Builders of ventilation dampers, hatches, chutes and small gates need an electric linear push rod actuator that moves a hinged load and holds it with the power off. They order single units from a trade catalogue, bolt them between two brackets and wire them to an ordinary control cabinet. They also expect to replace the motor from any electrical wholesaler.

The actuator may be mounted any way up, under a roof or in a dusty hall, with splashing water. Each end swings on a 12 mm h7 pin in a fork 20 mm wide, and the brackets are seldom well aligned. The cabinet needs a separate 24 V signal at each end of travel, which the fitter can set without opening the unit. If a signal fails, the unit will run into its end at full motor torque and must come free again.

The maker is a small machine builder with turning, milling, grinding, sheet metal, welding and assembly. Foundries, moulders, extruders, gear makers, heat treaters, platers and the usual component dealers supply the rest.

| Target | Value |
|---|---|
| Yearly volume | 1,500 |
| Thrust, moving, push and pull | 6 kN |
| Static load, power off | 8 kN push, 6 kN pull |
| Stroke | 170 mm |
| Speed at full load | 3.7 mm/s |
| Duty at full load | 30% of 10 minutes |
| Pin to pin, closed | at most 470 mm |
| Room around the thrust line, cables apart | 250 mm on one side, 90 mm on the others |
| Tilt at the rod's pin | ±10° |
| Mass | at most 7 kg |
| Supply and motor rating | 3 × 400 V, 50 Hz, at most 120 W |
| Protection | IP54 |
| Works cost, with motor | aim €260 |

**Design reasoning**

**What 6 kN and a failed switch ask for**

The useful output is small: 6,000 N × 3.7 mm/s = 22 W. A 120 W motor leaves room for a drive that wastes most of its power, and a wasteful drive can hold its load without a brake.

The working load is 6 kN either way, and the static load is 8 kN in push. The worst case is a failed end signal. A motor of this kind stalls at about 2.2 times its rated torque, which the drive chosen below turns into about 15 kN. I size the load path for that, as a fault and not as a way of working. The eye's screws and the nut's shoulder are sized for the 26 kN that run-in threads and the rotor's blow can make of it.

**Where the motor can go**

A frame 56 motor is 166 mm long. Behind the screw it would stretch the closed length from 426 to about 592 mm, against a limit of 470. Parallel to the tube it fits, but its axis must lie some 74 mm from the screw's, and 25:1 then takes at least two gear stages to bridge the gap. A worm turns the corner and gives the whole ratio in one mesh, so the motor stands out sideways. The price is that it hangs on one side of the thrust line: 3.3 kg at about 127 mm puts 4 N m on the rear pin.

**A screw that holds by itself**

A ball screw would waste less, but it runs back under load and would need a brake. I take a Tr16 × 4 screw with a bronze nut. Its lead angle is atan(4 / (π × 14)) = 5.2°. It holds as long as thread friction stays above 0.088; I expect 0.10 to 0.12.

The worm has a lead angle of 4.8°. At a running friction of 0.075 it is just short of locking, so I count it only as a second hold at rest.

At 1,370 rpm, 25:1 and 4 mm a turn, the speed is 1,370 / 25 × 4 / 60 = 3.65 mm/s.

**Torque from motor to rod**

- The screw needs 6,000 N × 4 mm / 2π / 0.42 = 9.1 N m.
- The worm stage is about 51% efficient, so the motor must give 9.1 / (25 × 0.51) + 0.04 of drag = 0.75 N m.
- A 120 W motor gives 0.84 N m. After bearing and guide losses that makes about 6.5 kN.
- A 90 W motor gives 0.63 N m, which at the same friction makes less than 5 kN.

I therefore buy the 120 W motor, IEC 56 with a B14 face, whole. With four poles this frame usually ends at 90 W, so the long-core version may have to be ordered. That misses the brief's motor from any wholesaler. Four-pole 120 W is a stock size in frame 63, so the adapter and the worm's hollow end, with its bearing and seal, must change to take that one; whether room and mass still hold has to be worked out.

The wheel has 25 teeth of module 1.5 on a worm of 18 mm pitch diameter, so the axes lie 27.75 mm apart. The wheel is throated, so the teeth touch along a line. That needs a hobbing machine with radial feed, so a gear maker supplies it in tin bronze. The worm is case-hardened 16MnCr5. Its hollow end takes the motor shaft and key directly, which saves a coupling and its length.

**Two paths for thrust**

Two 7201 angular-contact bearings sit on either side of the wheel, clamped on the screw by a lock nut.

Push runs from nut to screw, rear bearing and rear eye, without loading a screw joint. Pull runs through the front bearing and the housing to ten M3 screws of class 12.9, tightened to 3 kN each. A stall on the outer stop loads them too. The eye seats metal on metal, with an O-ring on its spigot, because a gasket there would settle and let the preload go.

The number of screws comes from the outer stop. With run-in threads a stall reaches about 18 kN, and the blow of the rotor comes on top. At full speed rotor, fan and worm hold 1.8 J. About 27% of it, 0.49 J, reaches the thrust, and screw and tube together give 1 mm for some 60 kN. That adds √(2 × 60,000 × 490) = 7,700 N, which makes 26 kN. Six screws would clamp only 18 kN; ten clamp 30 kN. The 13% between that and 26 kN can be lost to scatter in tightening and to settling, so the least clamp has to be worked out, and the screws or their preload changed if it falls short.

In a stall outward the C45 screw is a strut about 203 mm long with an 11.5 mm root. With pinned ends it buckles at about 28 kN, by Johnson's formula with a yield of 340 MPa. That is only 8% above an estimated 26 kN, so the sum must be redone with the real end fixings and the 11.3 mm thread relief before the screw counts as strong enough.

The nut's shoulder has 122 mm² to push on the rod, so 26 kN means 213 MPa. Cast bronze yields at 150, so the nut is turned from drawn CuSn8 bar, ordered with a yield of at least 250 MPa.

**Keeping the rod from turning**

A spherical rod end gives the tilt that poor brackets need, but it can't hold torque. The reaction must stay inside. The outer tube is an aluminium extrusion, so two ribs in its bore cost nothing extra. An acetal ring on the nut's hexagon runs on them. At 9 N m each rib carries about 250 N on a flat 0.9 mm high and 19.8 mm long, or 14 MPa.

**End signals and hard stops**

A magnet ring on the nut works a reed switch through the aluminium wall. The two switches are strapped outside, so the fitter slides them to suit.

The hard stops lie 5 mm beyond each trip point. Inward, the nut's flange meets the floor of the housing's socket. Outward, a collar on the rod group meets the guide bush. None of these faces turns, so a stall can't wedge them like a tightened nut.

**What 1,500 a year allows**

Housing, rear eye and motor adapter are A356 in temper T6, cast in gravity dies. Pressure dies would make cheaper castings, but 1,500 sets a year don't repay the tools within the cost aim. Sand castings would need more machining. The dies ask for draft, 1.5° on the worm barrel and 2° on the eye's lug, and for simple parting planes.

Round pieces are turned: cover, guide head and stop collar in 6061-T6, the screw and worm in steel. The push rod is S355 steel tube, ground and hard chromed.

**Grease, seals and leads**

Any mounting position rules out oil. The gearbox opens to the tube through the front thrust bearing, so it gets a stiff NLGI 2 grease that stays at the worm, and the screw gets one that mixes with it. A nipple serves the gearbox. The locking screw's hole near the rod's tip serves the lead screw.

A lip seal closes the motor side, a wiper closes the rod, and paper gaskets seal the worm barrel's ends. The two lower tie bolts cross the grease chamber, so copper washers seal under all four heads.

Each switch has its own two-core lead, 1.5 m long. The supply enters the motor's terminal box through a gland.

**Building and servicing it**

1. Stack spacer, bearings and wheel on the screw, slide it in from the rear, and shim and bolt on the eye.
2. Wind the worm into mesh.
3. Lower the housing onto the upright motor with its adapter. Turn the worm by its end on the open cover side until the key enters, then fit the shim, cover and tie bolts. That end needs a screwdriver slot, which isn't in the model yet.
4. Run on the nut, guide ring, magnet and collar, clip a plastic guide to the screw's tip, then screw on the rod.
5. Run the nut 40 mm out before screwing in the tube, because the ribs turn it back.
6. Fit the guide head, plug, rod end and switches, and grease the unit.

Four hexagon screws beside the adapter's neck release the motor with the gearbox left shut.

**Check against the brief**

- Volume, 1,500: met by the choice of processes.
- Thrust, 6 kN: to be tested. The estimate of 6.5 kN leaves 8% for poor friction.
- Static load, 8 kN push and 6 kN pull: the made pieces are sized for 15 kN. Holding with the power off, above all under vibration, is to be tested.
- Stroke, 170 mm: met.
- Speed, 3.7 mm/s: met, at 3.65 before rounding.
- Duty, 30%: to be tested. The drive behind the motor turns about 86 W into heat while running, or 26 W on average.
- Closed length: met, 426 mm.
- Room: met with the frame 56 motor, 219 mm on the motor side and at most 82 mm elsewhere; open with frame 63.
- Tilt: met, ±12°.
- Pins and forks: the 12 mm bores suit the pins, but the 16 mm widths leave 2 mm open on each side of a 20 mm fork. Spacers must fill that; the model has none, so they must be added to the delivery or asked of the buyer. At the rod they may be 18 mm across, or they limit the tilt.
- Mass: met by estimate with the frame 56 motor, 5.9 kg if it weighs 3 kg and 6.2 kg with the 3.3 kg one listed here; open with frame 63 and the larger barrel and eye.
- Supply and rating: met, 400 V and 120 W.
- End signals: met, one 24 V contact at each end, set from outside.
- Running into an end: not met until the thrust bearings, the wheel's hub, the screw's shoulder and the stop collar are changed and the rest of the load path is checked; coming free is then to be tested.
- IP54: to be tested with the rod moving, since there is no breather.
- Cost: not costed, so the €260 stays open until castings, bought parts and working hours are priced. The catalogue motor, gravity dies, extruded ribs and bought wheel serve it.

Three weak spots remain. There is no slip clutch, and a stall takes the thrust bearings to their static limit. Once the threads have run in it can reach about 18 kN, and 26 kN with the rotor's blow, which is past that limit, so the cabinet must have a motor breaker to cut it short. The breaker doesn't lower the peak. The thrust bearings must therefore be sized for the stall of the strongest motor that may be fitted, with a margin that covers the blow of its rotor, which is harder on the stiffer inner stop. That will make barrel and eye larger, and the rest of the load path must be checked at the same force. Three faces already fail at 26 kN. On the 110 mm² at each end of the wheel's hub it is about 235 MPa, and cast bronze yields at 150. On the 61 mm² between the screw's shoulder and the spacer it is about 430 MPa, and the screw yields at 340. On the 95 mm² of the stop collar's aluminium rim it is about 275 MPa, which is its yield. All three need more area or a stronger metal. Side load is poorly carried: fully out, 100 N across the rod end puts about 490 N on the guide bush. And four fifths of the motor's power becomes heat, which is the price of holding without a brake.

The model that follows still has the frame 56 motor, the smaller bearings and the three weak faces. No unit may be released until the bearings and those faces are changed and the rest of the load path is checked; the motor must be settled before the dies for housing, eye and adapter are ordered.

design.py (build123d, millimetres) builds the pieces and their assembly, and ends with product, the parts list, where each made piece names the folder of its shop programs. Part 1 of 2:

FILE: design.py
"""Right-angle worm-drive linear actuator, size 45/30: 6 kN, 170 mm stroke, 3.7 mm/s."""
from math import acos, atan, atan2, cos, degrees, hypot, pi, radians, sin, tan

from build123d import *


# ---- Layout: the screw lies along x, the worm crosses above it at x = 0, the rod runs out toward -x
AXIS_Z = 28.5
STROKE = 170
OVERTRAVEL = 5  # from a switch's trip point to the hard stop
ROD_ROLL = 20  # of the rod end, as its lock nut sets it
GASKET_T, GASKET_HOLE = 0.5, 3.2
FIT = 0.04  # play of a spigot, off the shaft
SHIM_T = 0.3  # picked from 0.1 to 0.5 to set a shaft's end play
SEAL_WASHER = (3.1, 6, 0.5)
LIP_GRIP, SEAL_PRESS = 1.2, 0.2  # a lip seal as sold: under its shaft, over its seat
SEAT_K5 = 0.01  # a turning inner ring's journal, over its bore
LEAD_IN = 0.5
CLEARANCE = {3: 3.4, 5: 5.5}
PITCH = {3: 0.5, 4: 0.7, 5: 0.8, 12: 1.75}
FINE = 1.5  # pitch of the tube's and the rod's threads, which engage six turns or more
RELIEF_W, RELIEF_OVER, RELIEF_UNDER = 3, 0.4, 2.2  # thread reliefs: width, and diameter against the major

# ---- Worm stage, 25:1
MODULE, TEETH, PRESSURE = 1.5, 25, 20
WORM_PD = 18
BACKLASH = 0.12
WHEEL_PD = MODULE * TEETH
CENTRES = (WORM_PD + WHEEL_PD) / 2
WORM_Z = AXIS_Z + CENTRES
WORM_LEAD = pi * MODULE
WORM_D, WORM_ROOT = WORM_PD + 2 * MODULE, WORM_PD - 2.5 * MODULE
WORM_THREAD_L = 20
WORM_NECK = 14
WORM_SHOULDER = 16  # both bearings stand this far from the mesh
WORM_COLLAR_D, WORM_COLLAR_W = 18, 1.5
WORM_END = 49.5
WORM_BORE_L = 20
SEAL_LEAD_D, SEAL_LEAD_L = 13, 3  # the cone that opens the seal's lip, to ISO 6194
KEYWAY_PLAY = 0.05  # the motor's key slides in, DIN 6885 D10
WHEEL_D, THROAT_D, WHEEL_W = 40.5, 39.5, 12  # the tips are short, so that the wheel passes the chamber's mouth
HOB_D = WORM_PD + 2.5 * MODULE  # the worm's twin, with the root clearance
HUB_D, HUB_L = 21, 30  # the hub fills the room between the thrust bearings
ABUTMENT_D = 18  # against a thrust bearing's inner ring

# ---- Bearings as bore, outside, width, inner ring's outside
THRUST = (12, 32, 10, 18.4)  # 7201 B, a pair face to face
FAR_BEARING = (12, 28, 8, 17.1)  # 6001
NEAR_BEARING = (15, 28, 7, 19.2)  # 6902
MOTOR_BEARING = (12, 32, 10, 18.4)  # 6201
THRUST_X = 25  # outer faces of the pair
SHAFT_NUT = (12, 22, 8)  # ZM12, M12 x 1
INPUT_SEAL = (15, 24, 5)

# ---- Gear housing
BARREL_D, BARREL_FRONT, BARREL_REAR = 53, -47.5, 27
BOSS_BAND_D, BOSS_BAND_L = 52.2, 6.5  # turned band at the tube's end of the barrel
WORM_BARREL_D, WORM_BARREL_HALF = 43.5, 27.5
DRAFT = 1.5
BLEND = 4
CHAMBER_D, CHAMBER_FRONT = 41, -16
MOUTH_D, MOUTH_L = 41.7, 1  # lead-in for the O-ring
SHOULDER_D = 27  # behind a thrust bearing's outer ring
SOCKET_L = 16
EYE_SCREW_R, EYE_SCREW_ANGLES = 23.5, (-45, -22.5, 0, 22.5, 45, 135, 157.5, 180, 202.5, 225)  # none beside the lug's ends
EYE_TAP_L, EYE_DRILL_L = 8.5, 10.5
DOWEL_D, DOWEL_L, DOWEL_DEPTH = 3, 8, 4
DOWEL_HOLE, DOWEL_HOLE_L = 3.1, 4.5  # in the piece that a dowel clocks
ADAPTER_DOWEL = (0, 18)
TIE_PITCH = 26  # square of the four bolts through cover, barrel and adapter
NIPPLE_SEAT_D, NIPPLE_SEAT_Z = 11, 21
NIPPLE_D, NIPPLE_PITCH, NIPPLE_L = 8, 1, 5.5  # DIN 71412

# ---- Rear eye
EYE_X = BARREL_REAR  # metal on metal, since the whole pull crosses this joint
EYE_FLANGE_T, EYE_SPIGOT_L = 9, 10
EYE_REACH, EYE_NOSE_R, EYE_T, EYE_EDGE_R = 31.5, 16.5, 16, 2.5
EYE_DRAFT, EYE_BLEND = 2, 1.5
EYE_SEAT_D, EYE_SEAT_Z = 7, 8.5
O_RING = (38, 1.5)  # ISO 3601
O_GROOVE_D, O_GROOVE_W, O_GROOVE_AT = 38.7, 2, 5  # on the spigot: it squeezes the ring by 23%
NUT_ROOM_D, NUT_ROOM_L = 24, 6.8
PIN_D = 12  # H7, for an ISO 2341 clevis pin

# ---- Worm cover and motor adapter
WORM_FACE = WORM_BARREL_HALF + GASKET_T
COVER_T, COVER_EDGE, COVER_ROOM_D = 3, 0.3, 23
NECK_L, NECK_BLEND, PLATE_T = 18.5, 2, 6
MOTOR_Y = -(WORM_FACE + NECK_L + PLATE_T)
FLANGE_D = 74
B14_SPIGOT, B14_SPIGOT_L, B14_PCD = 50, 2.5, 65  # IEC 60072 face 56 B14, four M5
SHAFT_D, SHAFT_L, SHAFT_KEY = 9, 20, (3, 3, 14)  # IEC 60072 shaft of frame 56, DIN 6885 key
SHAFT_KEY_TOP = 5.7
ADAPTER_BORE, SEAL_FLOOR = 20, 2  # the lip runs on the worm's hardened journal
TIE_L, TIE_TAP_L, TIE_DRILL_L = 70, 12, 14.5

# ---- Lead screw and nut, Tr16 x 4 to ISO 2904
TR_D, TR_LEAD, TR_ANGLE = 16, 4, 30
TR_PD, TR_ROOT, TR_NUT_MINOR, TR_NUT_MAJOR = 14, 11.5, 12, 16.5
TR_PLAY = 0.2
SCREW_TAIL = THRUST_X + SHAFT_NUT[2]
SCREW_SHOULDER, SCREW_LAND, SCREW_THREAD = -29, -35, -43
SCREW_RELIEF_D = 11.3
WHEEL_KEY, KEY_DEPTH, KEYWAY_TOP = (4, 4, 28), 2.5, 7.8  # DIN 6885
NUT_X, NUT_L = BARREL_FRONT + SOCKET_L - OVERTRAVEL, 54  # rear face with the rod in; the socket's floor stops it
NUT_TURN = 360 * ((-NUT_X - TR_LEAD / 2) % TR_LEAD) / TR_LEAD  # its thread in the screw's groove; guide ring and ribs are clocked with it
NUT_FLANGE_D, NUT_FLATS = 33, 30
NUT_HEX, NUT_HEX_L = 28, 20  # drives the guide ring
NUT_SEAT_D, NUT_SEAT_END = 27.8, 35.5
NUT_MOUTH_D, NUT_MOUTH_L = 20, 16  # holds a store of grease
GUIDE_RING_D, GUIDE_RING_L, GUIDE_RING_HEX = 37.6, NUT_HEX_L - 0.2, NUT_HEX + 0.15
MAGNET = (28, 33, 6)
MAGNET_PLAY = 0.3  # end play: the stop collar seats on the nut's shoulder, never on the brittle magnet
NUT_FLANGE_T = NUT_SEAT_END - MAGNET[2] - MAGNET_PLAY - NUT_HEX_L
MAGNET_FRONT = NUT_X - NUT_SEAT_END
STOP_D, STOP_LIP = 33, 5
SCREW_TIP = NUT_X - NUT_L - STROKE - OVERTRAVEL - 2
TIP_D, TIP_L = 10, 14
CENTRE_HOLE = (4.25, 2)  # DIN 332 A, 60 degrees
TIP_GUIDE_D, TIP_GUIDE_L = 21.6, 10
TIP_HOLE_D, TIP_HOLE_R, TIP_HOLES = 3, 7.8, 4  # grease and air pass the guide
CLIP = (8, 16, 1)  # DIN 6799: groove, outside, thickness
CLIP_AT, CLIP_GROOVE_W = TIP_GUIDE_L + 0.3, 1.05

# ---- Tube, guide head and rod
TUBE_D, TUBE_BORE = 45, 38
RIB_W, RIB_D, RIB_R, RIB_PLAY = 6, 34, 0.4, 0.4  # two ribs along the bore keep the nut from turning
TUBE_REAR, TUBE_FRONT = BARREL_FRONT + SOCKET_L, -300
TUBE_THREAD_L = 14
HEAD_L = 14
HEAD_PILOT_D, HEAD_PILOT_L, HEAD_PLAY = 40.5, 11, 0.1
HEAD_THREAD, HEAD_SPIGOT_L = 40, 23
HEAD_FLAT_D, HEAD_FLAT_W = 39, 4  # groove under the set screw
LOCK_BACK, LOCK_ANGLE = 6, 15
ROD_D, ROD_BORE = 30, 22
ROD_PLAY = 0.1  # ground off the rod; its chrome takes 0.04 of it
ROD_REAR, ROD_TIP = MAGNET_FRONT - STOP_LIP, -335
STOP_L = MAGNET_FRONT - STROKE - OVERTRAVEL - TUBE_FRONT - HEAD_SPIGOT_L  # the collar's rim meets the guide bush
ROD_THREAD, ROD_THREAD_L = 24, 18
ROD_LOCK_BACK, ROD_LOCK_ANGLE = 11, -90
GUIDE_BUSH = (ROD_D, 34, 25)  # ISO 3547, as pressed into its H7 seat
WIPER = (ROD_D, 38, 5)
PLUG_L, PLUG_RIM_D, PLUG_RIM_T = 39, 26, 2
PLUG_CORE, PLUG_TAP_L, PLUG_DRILL_L = 10.2, 25, 28  # blind, so that no water gets into the rod
PLUG_PILOT_D, PLUG_PILOT_L = 24.5, 15
GREASE_D, GREASE_R, GREASE_DEPTH = 3, 8.6, 3  # from the set screw's hole through the plug to the screw
BALL_X = -367.5
END_HEAD_D, END_HEAD_T, END_BALL_D, END_BALL_T, END_LINER_D, END_L = 30, 12, 22.2, 16, 25, 54  # rod end POS 12
LOCK_NUT_T = 10.8

# ---- Limit switches
SWITCH_X = MAGNET_FRONT + MAGNET[2] / 2  # over the magnet with the rod in
SWITCH_L, SWITCH_H, SWITCH_W, SWITCH_ROLL = 21, 8, 11, 10
HOLDER_T = 0.8
LAMP_D, LAMP_AT = 2.6, (-TUBE_D / 2 - 4.4, -7)  # a switch's indicator, on one side
BAND_SHIFT, BAND_W, BAND_T = -3, 9, 0.6
BAND_SLOT, BAND_SLOT_STEP, BAND_SLOTS, BAND_SLOT_START = (5, 0.9), 5.5, 25, -37
RUN_SLOTS, RUN_SLOT_STEP = (9, 2), 2.2  # on the rear and the front band's straight run to its switch
BAND_SCREW_ANGLE = 116  # under the tube
CORE_D, CORE_BARED = 1.1, 6
LEAD_D, COIL_TURNS, COIL_W, COIL_H, TIE_T = 3, 6, 9, 6, 0.6
COILS = (((-138, -79, 0), (38.5, 29.5), -75, 125), ((-186, -120, 0), (38.5, 32), -15, 52))  # centre, half axes, tilt, where the lead joins and is tied
RUNS = ((((-98, -29, 26), (-1, -0.4, -0.4)), ((-115, -38, 13), (-0.6, -1, -0.7))),
        (((-217, -29, 30), (1, -0.6, -0.2)), ((-200, -46, 22), (1, -1.3, -0.35)), ((-178, -77, 12), (0.7, -1, -0.25))))
TAILS = ((((-139, -63, 1.8), (0.2, -1, 0)), ((-132, -83, 1.8), (0.6, -1, 0)), ((-124, -93, 1.8), (1, -1, 0))),  # inside each coil; the label is on the last but one
         (((-168, -114, 1.8), (0.1, -1, 0)), ((-184, -131, 1.8), (-1, -0.05, 0)), ((-197, -111, 1.8), (0.5, 1, 0))))

# ---- Motor, measured back from its flange face
FRAME_D, FRAME_BORE, FRAME_START, FRAME_END = 83, 78, 24.5, 113
SHIELD_RING = 18.5
FIN_START, FIN_T, FIN_STEP = 29, 1.6, 8
FIN_TIPS = (48, 47.5, 46, 44)
FOOT_BOSSES, FOOT_BOSS_W = (58.5, 85.7), 10
PLATE_BOSSES = (45.5, 95.5)
LUG_R, LUG_W, LUG_L, REAR_LUG_L, REAR_EAR_L = 46, 8.5, 8.5, 6, 3
BOX_AT, BOX_SIDE, BOX_BASE, BOX_TOP, BOX_RIM = 57.5, 60, 48.5, 68, 4
BOX_WALL, BOX_SCREW = 2.5, 25
GLAND_X = -59.5
COWL_START, COWL_END, COWL_T, COWL_BLEND = 115, 165.5, 0.8, 5
COWL_CROWN, COWL_LOBE, COWL_NOTCH = 51.7, (30, 45.5), 36
COWL_SCREW_AT, COWL_SCREW_OFF = 122.7, 5.5
GRILLE_R, GRILLE_STEP, GRILLE_W = 34, 7, 3.6
CORE_START, CORE_L, CORE_BORE, SLOTS, END_TURN = 44, 60, 44, 24, 13  # the long core of size 56 C
AIR_GAP = 0.3
MOTOR_SEATS = (6, 113)
FAN_AT, FAN_D, FAN_L = 136, 84, 18  # a radial fan: in through the grille, out along the fins
STUD_PITCH, STUD_ROW, BOARD_AT, BOARD_T = 14, 16, (2, -4), 8
LEAD_WINDOW, EARTH_SPOT = -18.5, (12, 21)

BOTTOM = (Align.CENTER, Align.CENTER, Align.MIN)
TOP = (Align.CENTER, Align.CENTER, Align.MAX)
CUT = Mode.SUBTRACT


def polar(radius, angle):
    return radius * cos(radians(angle)), radius * sin(radians(angle))


def outline(corners):
    """The points of a turned half section, from corners (diameter, z) or (diameter, z, chamfer)."""
    spots = [Vector(c[0] / 2, c[1]) for c in corners]
    points = []
    for k, corner in enumerate(corners):
        if len(corner) == 2:
            points.append(spots[k])
        else:
            points += [spots[k] + (other - spots[k]).normalized() * corner[2] for other in (spots[k - 1], spots[(k + 1) % len(spots)])]
    return [(p.X, p.Y) for p in points]


def half_section(corners, plane=Plane.XZ):
    with BuildSketch(plane) as section:
        with BuildLine():
            Polyline(outline(corners), close=True)
        make_face()
    return section.sketch


def sleeve(bore, outside, length, edge=0.3):
    return [(bore, 0, edge), (outside, 0, edge), (outside, length, edge), (bore, length, edge)]


def drilled(d, depth, tap=None, tap_depth=0):
    """A blind hole down from z = 0 with its drill point, and its thread at the major diameter."""
    mouth = [(tap, 0), (tap, -tap_depth), (d, -tap_depth)] if tap else [(d, 0)]
    with BuildPart() as hole:
        revolve(half_section([(0, 0), *mouth, (d, -depth), (0, -depth - d / 2 * tan(radians(20)))]), Axis.Z)
    return hole.part


def tapped(d, tap_depth, depth):
    return drilled(d - PITCH[d], depth, d, tap_depth)


def groove_width(at_pitch, depth, flank):
    return at_pitch - 2 * depth * tan(radians(flank))


def thread_groove(pitch_d, floor_d, open_d, width, flank, lead, start, end):
    """The turns of a right-hand groove from start to end along z; it crosses +x at every whole lead."""
    edges = [(d, groove_width(width, side * abs(d - pitch_d) / 2, flank) / 2) for d, side in ((floor_d, 1), (open_d, -1))]
    section = half_section([(d, w) for d, w in edges] + [(d, -w) for d, w in edges[::-1]])
    with BuildPart() as turn:
        sweep(section, Edge.make_helix(lead, lead, pitch_d / 2), is_frenet=True)
    span = Solid.make_box(4 * pitch_d, 4 * pitch_d, end - start, Plane((-2 * pitch_d, -2 * pitch_d, start)))
    places = [k * lead for k in range(int(start // lead) - 1, int(end // lead) + 2)]
    turns = [Pos(0, 0, z) * turn.part if start + lead < z < end - 2 * lead else (Pos(0, 0, z) * turn.part) & span for z in places]
    return [solid for t in turns if t for solid in t.solids()]


def eye_screw_spots():
    """Across and up from the screw's axis."""
    return [polar(EYE_SCREW_R, 90 - angle) for angle in EYE_SCREW_ANGLES]


def tie_spots():
    return [(i * TIE_PITCH / 2, j * TIE_PITCH / 2) for i, j in ((1, 1), (-1, 1), (-1, -1), (1, -1))]


def motor_screw_spots():
    return [polar(B14_PCD / 2, angle) for angle in range(45, 360, 90)]


# ================================================================ Gearbox
ACROSS_SCREW = Plane.YZ  # its x is across, its y up
ACROSS_WORM = Plane((0, 0, CENTRES), x_dir=(1, 0, 0), z_dir=(0, -1, 0))
WORM_SECTION = Plane((0, 0, CENTRES), x_dir=(0, 0, -1), z_dir=(1, 0, 0))
SCREW_SECTION = Plane((0, 0, 0), x_dir=(0, 0, 1), z_dir=(0, 1, 0))


def housing_body(stock=0):
    """The two crossed barrels as cast, with stock on their four ends. The die parts at y = 0."""
    reach = WORM_BARREL_HALF + 3 * BLEND
    waist = WORM_BARREL_D + 2 * WORM_BARREL_HALF * tan(radians(DRAFT))
    tip = waist - 2 * reach * tan(radians(DRAFT))
    with BuildPart() as body:
        with Locations(ACROSS_SCREW.offset(BARREL_FRONT - stock)):
            Cylinder(BARREL_D / 2, BARREL_REAR - BARREL_FRONT + 4 * BLEND, align=BOTTOM, rotation=(0, 0, -90))
        revolve(half_section([(0, -reach), (tip, -reach), (waist, 0), (tip, reach), (0, reach)], WORM_SECTION), Axis((0, 0, CENTRES), (0, 1, 0)))
        fillet(body.edges().filter_by(GeomType.BSPLINE), BLEND)
        with Locations(((BARREL_FRONT + BARREL_REAR) / 2, 0, 0)):
            Box(BARREL_REAR - BARREL_FRONT + 2 * stock, 2 * (WORM_BARREL_HALF + stock), 4 * BARREL_D, mode=Mode.INTERSECT)
    return body.part


def housing_bore():
    socket = BARREL_FRONT + SOCKET_L
    return [(0, BARREL_FRONT), (TUBE_D + 2 * LEAD_IN, BARREL_FRONT), (TUBE_D, BARREL_FRONT + LEAD_IN),
            (TUBE_D, socket - RELIEF_W), (TUBE_D + RELIEF_OVER, socket - RELIEF_W), (TUBE_D + RELIEF_OVER, socket),
            (SHOULDER_D, socket), (SHOULDER_D, -THRUST_X), (THRUST[1], -THRUST_X), (THRUST[1], CHAMBER_FRONT, LEAD_IN),
            (CHAMBER_D, CHAMBER_FRONT), (CHAMBER_D, BARREL_REAR - MOUTH_L), (MOUTH_D, BARREL_REAR), (0, BARREL_REAR)]


def boss_band():
    return [(BOSS_BAND_D - 2 * LEAD_IN, BARREL_FRONT), (BOSS_BAND_D, BARREL_FRONT + LEAD_IN), (BOSS_BAND_D, BARREL_FRONT + BOSS_BAND_L)]


def make_housing():
    seat, half = FAR_BEARING[1], WORM_BARREL_HALF
    with BuildPart() as housing:
        add(housing_body())
        revolve(half_section([*boss_band(), (BARREL_D + 2, BARREL_FRONT + BOSS_BAND_L), (BARREL_D + 2, BARREL_FRONT)], SCREW_SECTION), Axis.X, mode=CUT)
        revolve(half_section(housing_bore(), SCREW_SECTION), Axis.X, mode=CUT)
        revolve(half_section([(0, -half), (seat + 2 * LEAD_IN, -half), (seat, LEAD_IN - half), (seat, half - LEAD_IN), (seat + 2 * LEAD_IN, half), (0, half)], WORM_SECTION), Axis((0, 0, CENTRES), (0, 1, 0)), mode=CUT)
        with Locations(ACROSS_WORM), Locations(tie_spots()):
            Cylinder(CLEARANCE[3] / 2, 2 * WORM_FACE, mode=CUT)
        with Locations(ACROSS_WORM.offset(half)), Locations(ADAPTER_DOWEL):
            add(drilled(DOWEL_D, DOWEL_DEPTH), mode=CUT)
        with Locations(ACROSS_SCREW.offset(BARREL_REAR)):
            with Locations(eye_screw_spots()):
                add(tapped(3, EYE_TAP_L, EYE_DRILL_L), mode=CUT)
            with Locations((EYE_SCREW_R, 0)):
                add(drilled(DOWEL_D, DOWEL_DEPTH), mode=CUT)
        with Locations((0, 0, CENTRES + NIPPLE_SEAT_Z)):
            Cylinder(NIPPLE_SEAT_D / 2, 3, align=BOTTOM, mode=CUT)
            Cylinder(NIPPLE_D / 2, 10, align=TOP, mode=CUT)
    return housing.part


def eye_body(stock=0):
    """Flange and lug as cast, along z from the joint face. The die parts in the lug's middle plane, x = 0."""
    base = BARREL_D / 2 - 0.5
    slope = acos(EYE_NOSE_R / hypot(base, EYE_REACH - EYE_FLANGE_T)) - atan((EYE_REACH - EYE_FLANGE_T) / base)
    touch = (EYE_NOSE_R * cos(slope), EYE_REACH + EYE_NOSE_R * sin(slope))
    with BuildPart() as lug:
        with BuildSketch(Plane.YZ):
            with BuildLine():
                Polyline(touch, (base, EYE_FLANGE_T), (base, 0), (-base, 0), (-base, EYE_FLANGE_T), (-touch[0], touch[1]))
                ThreePointArc(touch, (0, EYE_REACH + EYE_NOSE_R), (-touch[0], touch[1]))
            make_face()
        extrude(amount=EYE_T / 2, taper=EYE_DRAFT)
        fillet(lug.faces().sort_by(Axis.X)[-1].edges().filter_by(lambda e: e.center().Z > 1), EYE_EDGE_R)
        mirror(about=Plane.YZ)
    with BuildPart() as body:
        with Locations((0, 0, -stock)):
            Cylinder(BARREL_D / 2, EYE_FLANGE_T + stock, align=BOTTOM)
        with BuildSketch(Plane.XZ):
            Polygon((-BARREL_D, EYE_FLANGE_T + 1), (-BARREL_D, EYE_FLANGE_T - BARREL_D * tan(radians(1))), (0, EYE_FLANGE_T), (BARREL_D, EYE_FLANGE_T - BARREL_D * tan(radians(1))), (BARREL_D, EYE_FLANGE_T + 1), align=None)
        extrude(amount=BARREL_D, both=True, mode=CUT)
        add(lug.part)
        with BuildSketch(Plane.XZ):
            root = (EYE_T / 2 + EYE_BLEND, EYE_FLANGE_T + EYE_BLEND - (EYE_T / 2 + EYE_BLEND) * tan(radians(1)) + 0.01)
            with Locations((0, root[1])):
                Rectangle(2 * root[0], 2 * EYE_BLEND, align=(Align.CENTER, Align.MAX))
            with Locations(root, (-root[0], root[1])):
                Circle(EYE_BLEND - 0.01, mode=CUT)
        extrude(amount=base - EYE_EDGE_R - EYE_BLEND, both=True)
    return body.part


def eye_spigot():
    floor = THRUST_X + SHIM_T - EYE_X
    return [(0, 1), (CHAMBER_D - FIT, 1), (CHAMBER_D - FIT, -EYE_SPIGOT_L, LEAD_IN), (0, -EYE_SPIGOT_L)], [
        (0, -EYE_SPIGOT_L), (THRUST[1] + 2 * LEAD_IN, -EYE_SPIGOT_L), (THRUST[1], LEAD_IN - EYE_SPIGOT_L), (THRUST[1], floor), (NUT_ROOM_D, floor), (NUT_ROOM_D, NUT_ROOM_L), (0, NUT_ROOM_L)]


def make_rear_eye():
    spigot, room = eye_spigot()
    with BuildPart() as eye:
        add(eye_body())
        revolve(half_section(spigot), Axis.Z)
        revolve(half_section(room), Axis.Z, mode=CUT)
        with BuildSketch(Plane.XZ), Locations((O_GROOVE_D / 2, -O_GROOVE_AT)):
            Rectangle(2 * O_RING[1], O_GROOVE_W, align=(Align.MIN, Align.CENTER))
        revolve(axis=Axis.Z, mode=CUT)
        with Locations([(-up, across, EYE_SEAT_Z) for across, up in eye_screw_spots()]):
            Cylinder(CLEARANCE[3] / 2, EYE_SEAT_Z, align=TOP, mode=CUT)
            Cylinder(EYE_SEAT_D / 2, 1, align=BOTTOM, mode=CUT)
        with Locations(Location((0, EYE_SCREW_R, 0), (180, 0, 0))):
            add(drilled(DOWEL_HOLE, DOWEL_HOLE_L), mode=CUT)
        bore, half = PIN_D, EYE_T / 2
        revolve(half_section([(0, -half), (bore + 0.6, -half), (bore, 0.3 - half), (bore, half - 0.3), (bore + 0.6, half), (0, half)], SCREW_SECTION.shift_origin((0, 0, EYE_REACH))), Axis((0, 0, EYE_REACH), (1, 0, 0)), mode=CUT)
    return eye.part


def cover_section():
    spigot, seat = WORM_SHOULDER + FAR_BEARING[2] + SHIM_T - WORM_FACE, FAR_BEARING[1] - FIT
    return [(0, COVER_T), (WORM_BARREL_D, COVER_T, COVER_EDGE), (WORM_BARREL_D, 0), (seat, 0), (seat, spigot, LEAD_IN), (COVER_ROOM_D, spigot), (COVER_ROOM_D, spigot / 2), (0, spigot / 2)]


def make_worm_cover():
    with BuildPart() as cover:
        revolve(half_section(cover_section()), Axis.Z)
        with Locations(tie_spots()):
            Cylinder(CLEARANCE[3] / 2, COVER_T, align=BOTTOM, mode=CUT)
    return cover.part


def neck_d(z):
    return WORM_BARREL_D + 2 * z * tan(radians(DRAFT))


def adapter_section():
    spigot, seat, face = WORM_SHOULDER + NEAR_BEARING[2] - WORM_FACE, NEAR_BEARING[1] - FIT, NECK_L + PLATE_T
    neck, recess = neck_d(NECK_L), face - B14_SPIGOT_L - 0.5
    return [(INPUT_SEAL[1], spigot, LEAD_IN), (seat, spigot, LEAD_IN), (seat, 0), (WORM_BARREL_D, 0), (neck, NECK_L), (FLANGE_D, NECK_L, LEAD_IN), (FLANGE_D, face, 0.3),
            (B14_SPIGOT + FIT, face, LEAD_IN), (B14_SPIGOT + FIT, recess), (ADAPTER_BORE, recess), (ADAPTER_BORE, SEAL_FLOOR), (INPUT_SEAL[1], SEAL_FLOOR)]


def make_motor_adapter():
    with BuildPart() as adapter:
        revolve(half_section(adapter_section()), Axis.Z)
        fillet(adapter.edges().filter_by(GeomType.CIRCLE).filter_by_position(Axis.Z, NECK_L, NECK_L).sort_by(SortBy.RADIUS)[0], NECK_BLEND)
        with Locations((0, 0, NECK_L)), Locations(motor_screw_spots()):
            Cylinder(CLEARANCE[5] / 2, PLATE_T, align=BOTTOM, mode=CUT)
        with Locations(Rot(180, 0, 0)), Locations(tie_spots()):
            add(tapped(3, TIE_TAP_L, TIE_DRILL_L), mode=CUT)
        with Locations(Location(ADAPTER_DOWEL) * Rot(180, 0, 0)):
            add(drilled(DOWEL_HOLE, DOWEL_HOLE_L), mode=CUT)
    return adapter.part


def gasket_holes():
    """Outside, bore and small holes of the paper gasket."""
    return WORM_BARREL_D, FAR_BEARING[1] + 0.4, [*tie_spots(), ADAPTER_DOWEL]


def make_worm_gasket():
    outside, bore, spots = gasket_holes()
    with BuildPart() as paper:
        with BuildSketch():
            Circle(outside / 2)
            Circle(bore / 2, mode=CUT)
            with Locations(spots):
                Circle(GASKET_HOLE / 2, mode=CUT)
        extrude(amount=GASKET_T)
    return paper.part


def worm_section():
    """Along z toward the motor, from the mesh."""
    far, near, half = FAR_BEARING[0] + SEAT_K5, NEAR_BEARING[0] + SEAT_K5, WORM_THREAD_L / 2
    tip, floor, collar = -WORM_SHOULDER - FAR_BEARING[2] - LEAD_IN, WORM_END - WORM_BORE_L, WORM_SHOULDER - WORM_COLLAR_W
    room = 2 * SHAFT_KEY_TOP + 0.8
    return [(0, tip), (far, tip, LEAD_IN), (far, -WORM_SHOULDER), (WORM_NECK, -WORM_SHOULDER), (WORM_NECK, -half), (WORM_D, -half, 2), (WORM_D, half, 2), (WORM_NECK, half),
            (WORM_NECK, collar), (WORM_COLLAR_D, collar), (WORM_COLLAR_D, WORM_SHOULDER), (near, WORM_SHOULDER), (near, WORM_END - SEAL_LEAD_L), (SEAL_LEAD_D, WORM_END),
            (SHAFT_D + 0.02, WORM_END, LEAD_IN), (SHAFT_D + 0.02, floor + RELIEF_W), (room, floor + RELIEF_W), (room, floor), (SHAFT_D, floor), (0, floor - 1.6)]


def make_worm():
    with BuildPart() as worm:
        revolve(half_section(worm_section()), Axis.Z)
        add(thread_groove(WORM_PD, WORM_ROOT, WORM_D + 0.4, WORM_LEAD / 2 + BACKLASH / 2, PRESSURE, WORM_LEAD, -WORM_THREAD_L / 2 - 1, WORM_THREAD_L / 2 + 1), mode=CUT)
        with Locations((0, 0, WORM_END)):
            Box(SHAFT_KEY_TOP + 0.2, SHAFT_KEY[0] + KEYWAY_PLAY, WORM_BORE_L - RELIEF_W, align=(Align.MIN, Align.CENTER, Align.MAX), mode=CUT)
    return worm.part


def wheel_section():
    bore, edge = THRUST[0] + 0.02, (HUB_D - ABUTMENT_D) / 2
    return [(bore, -HUB_L / 2, LEAD_IN), (HUB_D, -HUB_L / 2, edge), (HUB_D, -WHEEL_W / 2), (WHEEL_D, -WHEEL_W / 2, LEAD_IN), (WHEEL_D, WHEEL_W / 2, LEAD_IN), (HUB_D, WHEEL_W / 2), (HUB_D, HUB_L / 2, edge), (bore, HUB_L / 2, LEAD_IN)]


def wheel_root(z):
    """The root's radius at z from the wheel's middle: it follows the hob's tip."""
    return CENTRES - (HOB_D ** 2 / 4 - z ** 2) ** 0.5


def flank_angle(radius, z, side):
    """How far round from a gap's middle the hob's thread sweeps at that radius, as it rolls through the wheel."""
    reach = acos(min(wheel_root(z) / radius, 1))

    def swept(angle):
        depth = CENTRES - radius * cos(angle)
        flank = groove_width(WORM_LEAD / 2 + BACKLASH, hypot(depth, z) - WORM_PD / 2, PRESSURE) / 2 + side * WORM_LEAD * atan2(z, depth) / (2 * pi)
        return angle - (radius * sin(angle) - flank) / (WHEEL_PD / 2)

    return side * degrees(max(swept(reach * k / 40) for k in range(-40, 41)))


def tooth_gap(z):
    """The section at z of the gap on +x."""
    root, top = wheel_root(z), WHEEL_D / 2 + 0.3
    radii = [root + (top - root) * share for share in (0, 0.06, 0.18, 0.35, 0.55, 0.78, 1)]
    with BuildSketch(Plane.XY.offset(z)) as gap:
        with BuildLine():
            flanks = [Spline([polar(r, flank_angle(r, z, side)) for r in radii]) for side in (1, -1)]
            for end in (0, 1):
                Line(flanks[0] @ end, flanks[1] @ end)
        make_face()
    return gap.sketch


def make_worm_wheel():
    # Throated: rim, root and flanks wrap round the worm, and touch it along a line across the face.
    with BuildPart() as gap:
        loft([tooth_gap((WHEEL_W + 1) * k / 6) for k in range(-3, 4)])
    with BuildPart() as wheel:
        revolve(half_section(wheel_section()), Axis.Z)
        with BuildSketch(Plane.XZ), Locations((CENTRES, 0)):
            Circle(CENTRES - THROAT_D / 2)
        revolve(axis=Axis.Z, mode=CUT)
        with PolarLocations(0, TEETH, start_angle=180 / TEETH):
            add(gap.part, mode=CUT)
        Box(KEYWAY_TOP, WHEEL_KEY[0], HUB_L, align=(Align.MIN, Align.CENTER, Align.CENTER), mode=CUT)
    return wheel.part


# ================================================================ Screw, nut and rod: along z toward the rod end
def screw_section():
    journal, tail, tip, clip = THRUST[0], -SCREW_TAIL, -SCREW_TIP, CLIP_AT - SCREW_TIP
    cone = tip + TIP_L - (CENTRE_HOLE[0] - CENTRE_HOLE[1]) / 2 / tan(radians(30))
    return [(0, tail), (journal, tail, 0.7), (journal, -THRUST_X - 0.5), (journal - 1.4, -THRUST_X - 0.5), (journal - 1.4, 1.5 - THRUST_X), (journal, 1.5 - THRUST_X),
            (journal, -SCREW_SHOULDER), (TR_D, -SCREW_SHOULDER, 0.3), (TR_D, -SCREW_LAND), (SCREW_RELIEF_D, -SCREW_LAND), (SCREW_RELIEF_D, -SCREW_THREAD),
            (TR_D, -SCREW_THREAD), (TR_D, tip, 1.5), (TIP_D, tip), (TIP_D, clip), (CLIP[0], clip), (CLIP[0], clip + CLIP_GROOVE_W), (TIP_D, clip + CLIP_GROOVE_W), (TIP_D, tip + TIP_L, LEAD_IN),
            (CENTRE_HOLE[0], tip + TIP_L), (CENTRE_HOLE[1], cone), (CENTRE_HOLE[1], cone - CENTRE_HOLE[1]), (0, cone - CENTRE_HOLE[1] * (1 + tan(radians(20)) / 2))]


def make_lead_screw():
    with BuildPart() as screw:
        revolve(half_section(screw_section()), Axis.Z)
        add(thread_groove(TR_PD, TR_ROOT, TR_D + 0.4, (TR_LEAD + TR_PLAY) / 2, TR_ANGLE / 2, TR_LEAD, -SCREW_THREAD - 1.5, -SCREW_TIP + 0.5), mode=CUT)
        with BuildSketch(Plane.YZ.offset(THRUST[0] / 2 - KEY_DEPTH)):
            SlotOverall(WHEEL_KEY[2] + 0.1, WHEEL_KEY[0], rotation=90)
        extrude(amount=KEY_DEPTH, mode=CUT)
    return screw.part


def spacer_section():
    return sleeve(THRUST[0] + 0.05, ABUTMENT_D, -SCREW_SHOULDER - THRUST_X)


def make_spacer():
    with BuildPart() as spacer:
        revolve(half_section(spacer_section()), Axis.Z)
    return spacer.part


def stop_section():
    """From the nut's shoulder. Its lip is clamped between nut and rod; its rim, which doesn't turn and so can't wedge, ends the way out."""
    bore, skirt = ROD_THREAD + 0.2, ROD_D + 0.1
    return [(bore, 0, 0.1), (STOP_D, 0, 0.3), (STOP_D, STOP_L, 0.2), (skirt, STOP_L, 0.3), (skirt, STOP_LIP), (bore, STOP_LIP)]


def make_stop_collar():
    with BuildPart() as collar:
        revolve(half_section(stop_section()), Axis.Z)
    return collar.part


def nut_section():
    neck, hex_end = ROD_THREAD - RELIEF_UNDER, NUT_FLANGE_T + NUT_HEX_L
    return [(NUT_MOUTH_D, 0, 0.3), (NUT_FLANGE_D, 0, LEAD_IN), (NUT_FLANGE_D, hex_end, 1.5), (NUT_SEAT_D, hex_end), (NUT_SEAT_D, NUT_SEAT_END, 0.2), (neck, NUT_SEAT_END),
            (neck, NUT_SEAT_END + RELIEF_W), (ROD_THREAD, NUT_SEAT_END + RELIEF_W), (ROD_THREAD, NUT_L, 1), (TR_NUT_MINOR, NUT_L, 1), (TR_NUT_MINOR, NUT_MOUTH_L), (NUT_MOUTH_D, NUT_MOUTH_L)]


def make_drive_nut():
    with BuildPart() as nut:
        revolve(half_section(nut_section()), Axis.Z)
        add(thread_groove(TR_PD, TR_NUT_MAJOR, TR_NUT_MINOR - 0.4, (TR_LEAD + TR_PLAY) / 2, TR_ANGLE / 2, TR_LEAD, NUT_MOUTH_L - 0.5, NUT_L + 0.5), mode=CUT)
        with Locations((0, NUT_FLATS / 2 + 2, 0), (0, -NUT_FLATS / 2 - 2, 0)):
            Box(NUT_FLANGE_D, 4, NUT_FLANGE_T, align=BOTTOM, mode=CUT)
        with BuildSketch(Plane.XY.offset(NUT_FLANGE_T)):
            Circle(NUT_FLANGE_D)
            RegularPolygon(NUT_HEX / 2, 6, major_radius=False, mode=CUT)
        extrude(amount=NUT_HEX_L, mode=CUT)
    return nut.part


def guide_ring_section():
    return sleeve(NUT_HEX, GUIDE_RING_D, GUIDE_RING_L, LEAD_IN)


def make_guide_ring():
    # Its hexagon takes the screw's torque off the nut, and its two slots pass it to the tube's ribs.
    with BuildPart() as ring:
        revolve(half_section(guide_ring_section()), Axis.Z)
        with BuildSketch():
            RegularPolygon(GUIDE_RING_HEX / 2, 6, major_radius=False)
            with PolarLocations((RIB_D - 2 * RIB_PLAY) / 2, 2, start_angle=90):
                Rectangle(RIB_W, RIB_W + RIB_PLAY, align=(Align.MIN, Align.CENTER))
        extrude(amount=GUIDE_RING_L, mode=CUT)
    return ring.part


def tip_guide_section():
    return sleeve(TIP_D + 0.15, TIP_GUIDE_D, TIP_GUIDE_L)


def tip_hole_spots():
    return [polar(TIP_HOLE_R, 360 * k / TIP_HOLES) for k in range(TIP_HOLES)]


def make_tip_guide():
    with BuildPart() as guide:
        revolve(half_section(tip_guide_section()), Axis.Z)
        with Locations(tip_hole_spots()):
            Cylinder(TIP_HOLE_D / 2, TIP_GUIDE_L, align=BOTTOM, mode=CUT)
    return guide.part


def tube_section():
    """Through a rib."""
    length = TUBE_REAR - TUBE_FRONT
    floor = length - HEAD_SPIGOT_L - RELIEF_W - 1
    return [(RIB_D, 0, 3), (TUBE_D, 0, 1), (TUBE_D, TUBE_THREAD_L - 1), (TUBE_D - RELIEF_UNDER, TUBE_THREAD_L - 1), (TUBE_D - RELIEF_UNDER, SOCKET_L), (TUBE_D, SOCKET_L), (TUBE_D, length, 0.2),
            (HEAD_PILOT_D, length, LEAD_IN), (HEAD_PILOT_D, length - HEAD_PILOT_L - 1), (HEAD_THREAD, length - HEAD_PILOT_L - 1), (HEAD_THREAD, floor + RELIEF_W),
            (HEAD_THREAD + RELIEF_OVER, floor + RELIEF_W), (HEAD_THREAD + RELIEF_OVER, floor), (RIB_D, floor)]


def tube_bore():
    """The hollow of the extrusion, with a rib on +y and on -y."""
    with BuildSketch() as bore:
        Circle(TUBE_BORE / 2)
        with PolarLocations(RIB_D / 2, 2, start_angle=90):
            Rectangle(RIB_W, RIB_W, align=(Align.MIN, Align.CENTER), mode=CUT)
        fillet(vertices().filter_by(lambda v: abs(v.X) < RIB_W), RIB_R)
    return bore.sketch


def make_outer_tube():
    length = TUBE_REAR - TUBE_FRONT
    with BuildPart() as tube:
        revolve(half_section(tube_section()), Axis.Z)
        extrude(tube_bore(), length, mode=CUT)
        with Locations(Rot(0, 0, LOCK_ANGLE - NUT_TURN)), Locations(Plane.YZ.offset(TUBE_D / 2)), Locations((0, length - LOCK_BACK)):
            Cylinder(3 / 2, 4, align=TOP, mode=CUT)
    return tube.part


def head_section():
    """From the tube's end."""
    pilot, neck, bush = HEAD_PILOT_D - HEAD_PLAY, HEAD_THREAD - RELIEF_UNDER, GUIDE_BUSH[2] - HEAD_SPIGOT_L
    return [(GUIDE_BUSH[1], -HEAD_SPIGOT_L, LEAD_IN), (HEAD_THREAD, -HEAD_SPIGOT_L, 1), (HEAD_THREAD, -HEAD_PILOT_L - RELIEF_W), (neck, -HEAD_PILOT_L - RELIEF_W), (neck, -HEAD_PILOT_L), (pilot, -HEAD_PILOT_L),
            (pilot, -LOCK_BACK - HEAD_FLAT_W / 2), (HEAD_FLAT_D, -LOCK_BACK - HEAD_FLAT_W / 2), (HEAD_FLAT_D, -LOCK_BACK + HEAD_FLAT_W / 2), (pilot, -LOCK_BACK + HEAD_FLAT_W / 2),
            (pilot, 0), (TUBE_D, 0, 0.2), (TUBE_D, HEAD_L, 1.2), (WIPER[1], HEAD_L, 0.3), (WIPER[1], HEAD_L - WIPER[2]), (ROD_D + 1, HEAD_L - WIPER[2]), (ROD_D + 1, bush), (GUIDE_BUSH[1], bush)]


def make_guide_head():
    with BuildPart() as head:
        revolve(half_section(head_section()), Axis.Z)
    return head.part


def rod_section():
    length, relief, outside = ROD_REAR - ROD_TIP, ROD_THREAD + RELIEF_OVER, ROD_D - ROD_PLAY
    floor = length - PLUG_L - RELIEF_W - 1
    return [(ROD_THREAD, 0, 0.3), (outside, 0, 0.3), (outside, length, 1), (PLUG_RIM_D + 0.1, length), (PLUG_RIM_D + 0.1, length - PLUG_RIM_T), (PLUG_PILOT_D, length - PLUG_RIM_T),
            (PLUG_PILOT_D, length - PLUG_PILOT_L), (ROD_THREAD, length - PLUG_PILOT_L), (ROD_THREAD, floor + RELIEF_W), (relief, floor + RELIEF_W), (relief, floor), (ROD_BORE, floor),
            (ROD_BORE, ROD_THREAD_L + RELIEF_W), (relief, ROD_THREAD_L + RELIEF_W), (relief, ROD_THREAD_L), (ROD_THREAD, ROD_THREAD_L)]


def make_push_rod():
    with BuildPart() as rod:
        revolve(half_section(rod_section()), Axis.Z)
        with Locations(Plane.YZ.offset(ROD_D / 2)), Locations((0, ROD_REAR - ROD_TIP - ROD_LOCK_BACK)):
            Cylinder(4 / 2, 4, align=TOP, mode=CUT)
    return rod.part


def plug_section():
    """From the rod's tip."""
    neck, pilot = ROD_THREAD - RELIEF_UNDER, PLUG_PILOT_D - FIT
    return [(0, -PLUG_L), (ROD_THREAD, -PLUG_L, 1), (ROD_THREAD, -PLUG_PILOT_L), (neck, -PLUG_PILOT_L), (neck, 2.5 - ROD_LOCK_BACK), (pilot, 2.5 - ROD_LOCK_BACK),
            (pilot, -PLUG_RIM_T), (PLUG_RIM_D, -PLUG_RIM_T), (PLUG_RIM_D, 0), (12, 0, LEAD_IN), (12, -PLUG_TAP_L), (PLUG_CORE, -PLUG_TAP_L), (PLUG_CORE, -PLUG_DRILL_L),
            (0, -PLUG_DRILL_L - PLUG_CORE / 2 * tan(radians(20)))]


def make_rod_plug():
    with BuildPart() as plug:
        revolve(half_section(plug_section()), Axis.Z)
        with Locations(Location((GREASE_R, 0, -PLUG_L), (180, 0, 0))):
            add(drilled(GREASE_D, PLUG_L - ROD_LOCK_BACK - 1), mode=CUT)
        with Locations(Location(((ROD_THREAD - RELIEF_UNDER) / 2, 0, -ROD_LOCK_BACK - 1), (0, 90, 0))):
            add(drilled(GREASE_D, GREASE_DEPTH), mode=CUT)
    return plug.part


# ================================================================ Standard parts
def make_ring(bore, outside, length, edge=0.3):
    with BuildPart() as ring:
        revolve(half_section(sleeve(bore, outside, length, edge)), Axis.Z)
    return ring.part


def make_washer(bore, outside, thickness):
    with BuildPart() as washer:
        Cylinder(outside / 2, thickness, align=BOTTOM)
        Hole(bore / 2)
    return washer.part


def make_inner_ring(bearing):
    return make_ring(bearing[0], bearing[3], bearing[2])


def make_outer_ring(bearing):
    return make_ring(bearing[3] + 0.6, bearing[1], bearing[2])


def make_lip_seal(shaft, seat, width):
    lip, outside = shaft - LIP_GRIP, seat + SEAL_PRESS
    with BuildPart() as seal:
        revolve(half_section([(shaft + 2, 0), (outside, 0, 0.3), (outside, width, 0.3), (seat - 2, width), (seat - 2, 1.2), (shaft + 3.4, 1.2), (shaft + 2.4, width - 1), (lip, width - 1), (lip, width - 1.6)]), Axis.Z)
    return seal.part


def make_cap_screw(d, length, height=None):
    head, key = {3: (5.5, 2.5), 4: (7, 3)}[d]
    height = height or d
    with BuildPart() as screw:
        revolve(half_section([(0, -length), (d, -length, 0.12 * d), (d, 0), (head, 0), (head, height, 0.08 * d), (0, height)]), Axis.Z)
        with BuildSketch(Plane.XY.offset(height)):
            RegularPolygon(key / 2, 6, major_radius=False)
        extrude(amount=-0.55 * height, mode=CUT)
    return screw.part


def make_set_screw(d, length):
    with BuildPart() as screw:
        revolve(half_section([(0, -length), (d, -length, 0.12 * d), (d, 0), (0, 0)]), Axis.Z)
        with BuildSketch():
            RegularPolygon(d / 4, 6, major_radius=False)
        extrude(amount=-0.4 * length, mode=CUT)
    return screw.part


def make_pan_screw(d, length):
    with BuildPart() as screw:
        Cylinder(d, 0.7 * d, align=BOTTOM)
        fillet(screw.edges().sort_by(Axis.Z)[-1], 0.45 * d)
        Cylinder(d / 2, length, align=TOP)
        with Locations((0, 0, 0.7 * d)), PolarLocations(0, 2, angular_range=180):
            Box(d, 0.22 * d, 0.45 * d, align=TOP, mode=CUT)
    return screw.part


def make_hex_nut(d, flats, height):
    with BuildPart() as nut:
        with BuildSketch():
            RegularPolygon(flats / 2, 6, major_radius=False)
        extrude(amount=height)
        edge = 0.06 * flats
        revolve(half_section([(d, 0), (flats - 0.1, 0), (1.2 * flats, edge), (1.2 * flats, height - edge), (flats - 0.1, height), (d, height)]), Axis.Z, mode=Mode.INTERSECT)
    return nut.part


def make_hex_bolt(d, length, flats, height):
    with BuildPart() as bolt:
        add(make_hex_nut(d, flats, height))
        revolve(half_section([(0, -length), (d, -length, 0.12 * d), (d, height), (0, height)]), Axis.Z)
    return bolt.part


def make_o_ring(bore, cord):
    with BuildPart() as ring:
        Torus((bore + cord) / 2, cord / 2)
    return ring.part


def make_clip(groove, outside, thickness):
    """An E-clip, open toward +x."""
    with BuildPart() as clip:
        with BuildSketch():
            Circle(outside / 2)
            Circle(groove / 2, mode=CUT)
            Rectangle(outside, 0.8 * groove, align=(Align.MIN, Align.CENTER), mode=CUT)
        extrude(amount=thickness)
    return clip.part


def make_shaft_nut():
    bore, outside, height = SHAFT_NUT
    with BuildPart() as nut:
        revolve(half_section([(bore, 0), (18, 0), (outside, 1), (outside, height, 0.3), (bore, height)]), Axis.Z)
        with PolarLocations(outside / 2, 4):
            Box(4, 3, height, align=BOTTOM, mode=CUT)
        for angle in (45, 225):
            with BuildSketch(Plane((*polar(outside / 2, angle), height / 2), z_dir=(*polar(1, angle), 0))):
                RegularPolygon(1, 6, major_radius=False)
            extrude(amount=-1.8, mode=CUT)
    return nut.part


def make_square_nut():
    with BuildPart() as nut:
        Box(5.6, 6.4, 3, align=BOTTOM)
        Hole(4 / 2)
    return nut.part


def make_key(width, height, length):
    with BuildPart() as key:
        with BuildSketch(Plane.YZ):
            SlotOverall(length, width, rotation=90)
        extrude(amount=height)
    return key.part


def make_dowel():
    with BuildPart() as dowel:
        revolve(half_section([(0, 0), (DOWEL_D, 0, 0.3), (DOWEL_D, DOWEL_L, 0.3), (0, DOWEL_L)]), Axis.Z)
    return dowel.part


def make_grease_nipple():
    with BuildPart() as nipple:
        with BuildSketch():
            RegularPolygon(9 / 2, 6, major_radius=False)
        extrude(amount=3)
        revolve(half_section([(0, -NIPPLE_L), (NIPPLE_D, -NIPPLE_L, 0.5), (NIPPLE_D, 3), (4.6, 3.7), (4.6, 5), (0, 5)]), Axis.Z)
        with Locations((0, 0, 5.6)):
            Sphere(6.5 / 2)
        split(bisect_by=Plane.XY.offset(8), keep=Keep.BOTTOM)
        with Locations((0, 0, 8)):
            Cylinder(1, 1, align=TOP, mode=CUT)
    return nipple.part


def make_rod_end():
    """The pin lies along x, the shank points to -z."""
    with BuildPart() as end:
        Sphere(END_HEAD_D / 2)
        revolve(half_section([(0, -9), (21, -9), (14.5, -16), (12, -19), (12, -END_L, 1), (0, -END_L)]), Axis.Z)
        with Locations((END_HEAD_T, 0, 0), (-END_HEAD_T, 0, 0)):
            Box(END_HEAD_T, 2 * END_HEAD_D, 41, mode=CUT)
        Cylinder(END_LINER_D / 2, END_HEAD_T, rotation=(0, 90, 0), mode=CUT)
    return end.part


def make_rod_end_liner():
    with BuildPart() as liner:
        Cylinder(END_LINER_D / 2, END_HEAD_T - 0.6)
        Sphere(END_BALL_D / 2 + 0.03, mode=CUT)
    return liner.part


def make_rod_end_ball():
    with BuildPart() as ball:
        Sphere(END_BALL_D / 2)
        Box(END_HEAD_D, END_HEAD_D, END_BALL_T, mode=Mode.INTERSECT)
        Hole(PIN_D / 2)
    return ball.part


# ================================================================ Limit switches: z along the tube, the switch toward -y
def make_switch():
    with BuildPart() as switch:
        with Locations((0, -TUBE_D / 2, 0)):
            Box(SWITCH_W - 2 * HOLDER_T, SWITCH_H - HOLDER_T, SWITCH_L + 1, align=(Align.CENTER, Align.MAX, Align.CENTER))
        fillet(switch.edges().filter_by(Axis.X), 0.6)
        with BuildSketch(Plane.YZ), Locations(LAMP_AT):
            Circle(LAMP_D / 2)
        extrude(amount=SWITCH_W / 2)
    return switch.part

def make_switch_holder():
    with BuildPart() as holder:
        with BuildSketch():
            with Locations((0, -TUBE_D / 2 - 1.5)):
                Rectangle(SWITCH_W, SWITCH_H - 1.5, align=(Align.CENTER, Align.MAX))
            fillet(vertices().group_by(Axis.Y)[0], HOLDER_T)
            with Locations((0, -TUBE_D / 2)):
                Rectangle(SWITCH_W - 2 * HOLDER_T, SWITCH_H - HOLDER_T, align=(Align.CENTER, Align.MAX), mode=CUT)
        extrude(amount=SWITCH_L / 2, both=True)
        with BuildSketch(Plane.YZ), Locations(LAMP_AT):
            Circle(LAMP_D / 2 + 0.2)
        extrude(amount=SWITCH_W, mode=CUT)
    return holder.part


def band_run():
    """The centre of the holder's corner, and the angle at which the band leaves the tube for it."""
    corner = Vector(SWITCH_W / 2 - HOLDER_T, HOLDER_T - TUBE_D / 2 - SWITCH_H)
    return corner, degrees(acos((TUBE_D / 2 - HOLDER_T) / corner.length)) - 90 + degrees(atan(corner.X / -corner.Y))


def band_outline(grow):
    """The band lies round the tube and over the holder's two corners."""
    radius, (corner, leave) = TUBE_D / 2 + grow, band_run()
    a, b, c = Vector(polar(radius, leave)), corner + polar(HOLDER_T + grow, leave), corner - (0, HOLDER_T + grow)
    with BuildSketch() as loop:
        with BuildLine():
            RadiusArc(b, c, HOLDER_T + grow)
            Line(a, b)
            mirror(about=Plane.YZ)
            Line(c, (-c.X, c.Y))
            ThreePointArc(a, (0, radius), (-a.X, a.Y))
        make_face()
    return loop.sketch


def make_band(run_slots):
    with BuildPart() as band:
        extrude(band_outline(BAND_T), BAND_W / 2, both=True)
        extrude(band_outline(0), BAND_W / 2, both=True, mode=CUT)
        with PolarLocations(TUBE_D / 2, BAND_SLOTS, BAND_SLOT_START, BAND_SLOTS * BAND_SLOT_STEP):
            Box(4, BAND_SLOT[1], BAND_SLOT[0], mode=CUT)
        with Locations(Rot(0, 0, band_run()[1])), Locations([(TUBE_D / 2, -(k + 1) * RUN_SLOT_STEP) for k in range(run_slots)]):
            Box(4, BAND_SLOT[1], BAND_SLOT[0], mode=CUT)
        with Locations(Rot(0, 0, BAND_SCREW_ANGLE)), Locations((TUBE_D / 2 + 0.2, 0, 0)):
            Box(7.5, 11, BAND_W + 1, align=(Align.MIN, Align.CENTER, Align.CENTER))
            with Locations((4, 8, 0)):
                Cylinder(3.2, 5, rotation=(90, 0, 0))
            with Locations((4, 10.5, 0)):
                Box(7, 2.4, 1, mode=CUT)
    return band.part


# ================================================================ Motor: z back from its flange face, y up, the terminal box toward -x
def quarters():
    return PolarLocations(0, 4)


def lug(length, hole):
    """A bolt lug on +y, standing on z = 0."""
    with BuildPart() as ear:
        with BuildSketch():
            with Locations((0, FRAME_D / 2 - 1.5)):
                Rectangle(LUG_W, LUG_R - FRAME_D / 2 + 5, align=(Align.CENTER, Align.MIN))
            fillet(vertices().group_by(Axis.Y)[-1], 1.5)
            with Locations((0, LUG_R)):
                Circle(hole / 2, mode=CUT)
        extrude(amount=length)
    return ear.part


def fin_bank(pockets):
    """The eight fins on +y, with the bosses for removable feet."""
    body, outer = FRAME_D / 2 - 1, 3.5 * FIN_STEP
    with BuildPart() as bank:
        with BuildSketch(Plane.XY.offset(FIN_START)):
            for k, tip in enumerate(FIN_TIPS):
                x = (k + 0.5) * FIN_STEP
                Polygon((x - 0.75 * FIN_T, 20), (x + 0.75 * FIN_T, 20), (x + FIN_T / 2, tip), (x - FIN_T / 2, tip), align=None)
        extrude(amount=FRAME_END - FIN_START)
        for at in FOOT_BOSSES:
            with Locations((outer, 20, at)):
                Box(2.5, FIN_TIPS[3] - 20, FOOT_BOSS_W, align=(Align.MIN, Align.MIN, Align.CENTER))
            if pockets:
                with Locations((outer, FIN_TIPS[2] - 1, at)):
                    Box(FIN_STEP, 20, FOOT_BOSS_W - 1, align=(Align.MAX, Align.MAX, Align.CENTER))
                with Locations((outer - 0.5, FIN_TIPS[2], at)):
                    Box(FIN_STEP - 1.5, 4, FOOT_BOSS_W - 3.5, align=(Align.MAX, Align.MAX, Align.CENTER), mode=CUT)
                with Locations((outer - FIN_STEP / 2, FIN_TIPS[2] - 4, at)):
                    Cylinder(1.8, 6, rotation=(90, 0, 0), mode=CUT)
            else:
                with BuildSketch(Plane.YZ.offset(outer + 2.5)):
                    with Locations((FIN_TIPS[3] - 2, at)):
                        SlotOverall(11, 4.4)
                extrude(amount=-2, mode=CUT)
        mirror(about=Plane.YZ)
        Cylinder(body, 2 * FRAME_END + 2, mode=CUT)
    return bank.part


def box_plane(x):
    """Square to the terminal box's axis, looking out: its x runs along the motor, its y up."""
    return Plane((-x, 0, BOX_AT), x_dir=(0, 0, 1), z_dir=(-1, 0, 0))


def make_motor_frame():
    with BuildPart() as frame:
        with Locations((0, 0, FRAME_START)):
            Cylinder(FRAME_D / 2, FRAME_END - FRAME_START, align=BOTTOM)
        for angle, pockets in ((0, True), (90, False)):
            with PolarLocations(0, 2, angle):
                add(fin_bank(pockets))
        with Locations([(-FIN_STEP / 2, FIN_TIPS[0], at) for at in PLATE_BOSSES]):
            Cylinder(2.6, 8, rotation=(-90, 0, 0), align=TOP)
        with BuildSketch(box_plane(BOX_BASE)):
            RectangleRounded(BOX_SIDE - 2, 2 * 3.5 * FIN_STEP + 3, 3)
        extrude(amount=-BOX_BASE + 25)
        with BuildSketch(box_plane(BOX_BASE)):
            RectangleRounded(BOX_SIDE - 8, BOX_SIDE - 8, 2)
            with GridLocations(2 * BOX_SCREW, 2 * BOX_SCREW, 2, 2):
                Circle(4.5, mode=CUT)
        extrude(amount=FRAME_D / 2 - BOX_BASE, mode=CUT)
        with Locations(box_plane(BOX_BASE)):
            with GridLocations(2 * BOX_SCREW, 2 * BOX_SCREW, 2, 2):
                Cylinder(2, 8, align=TOP, mode=CUT)
            with Locations((LEAD_WINDOW, 0)):
                Box(9, 32, 20, align=TOP, mode=CUT)
            with Locations(EARTH_SPOT):
                Cylinder(2, 14, align=TOP, mode=CUT)
        for at, length in ((FRAME_START, LUG_L), (FRAME_END - REAR_LUG_L, REAR_LUG_L)):
            with Locations((0, 0, at)), quarters():
                add(lug(length, 4.3))
        with Locations(box_plane(BOX_BASE)):
            Box(BOX_SIDE + 2, BOX_SIDE, 3, align=BOTTOM, mode=CUT)
        with Locations((-LUG_R, 0, FRAME_START)):
            Cylinder(4.3 / 2, LUG_L, align=BOTTOM, mode=CUT)
        with Locations((0, 0, FRAME_START)):
            Cylinder(FRAME_BORE / 2, FRAME_END - FRAME_START, align=BOTTOM, mode=CUT)
    return frame.part


def make_flange_shield():
    seat = MOTOR_BEARING[1]
    with BuildPart() as shield:
        revolve(half_section([(22, 0), (B14_SPIGOT - 6, 0), (B14_SPIGOT - 6, -B14_SPIGOT_L), (B14_SPIGOT, -B14_SPIGOT_L, 0.5), (B14_SPIGOT, 0), (FLANGE_D, 0), (77, 11), (80.5, SHIELD_RING - 1),
                              (FRAME_D, SHIELD_RING), (FRAME_D, FRAME_START), (FRAME_BORE, FRAME_START), (FRAME_BORE, FRAME_START + 2.5), (FRAME_BORE - 4, FRAME_START + 2.5), (FRAME_BORE - 4, SHIELD_RING),
                              (FLANGE_D - 5, 4), (seat + 8, 4), (seat + 7, MOTOR_SEATS[0] + 11), (seat, MOTOR_SEATS[0] + 11), (seat, MOTOR_SEATS[0]), (22, MOTOR_SEATS[0])]), Axis.Z)
        with Locations((0, 0, FRAME_START - LUG_L)), quarters():
            add(lug(LUG_L, 4.3))
        with Locations((0, 0, 2)), PolarLocations(B14_PCD / 2 - 1, 4, start_angle=45):
            Cylinder(5, 13, align=BOTTOM)
        with Locations(motor_screw_spots()):
            Cylinder(5 / 2, 13, align=BOTTOM, mode=CUT)
    return shield.part
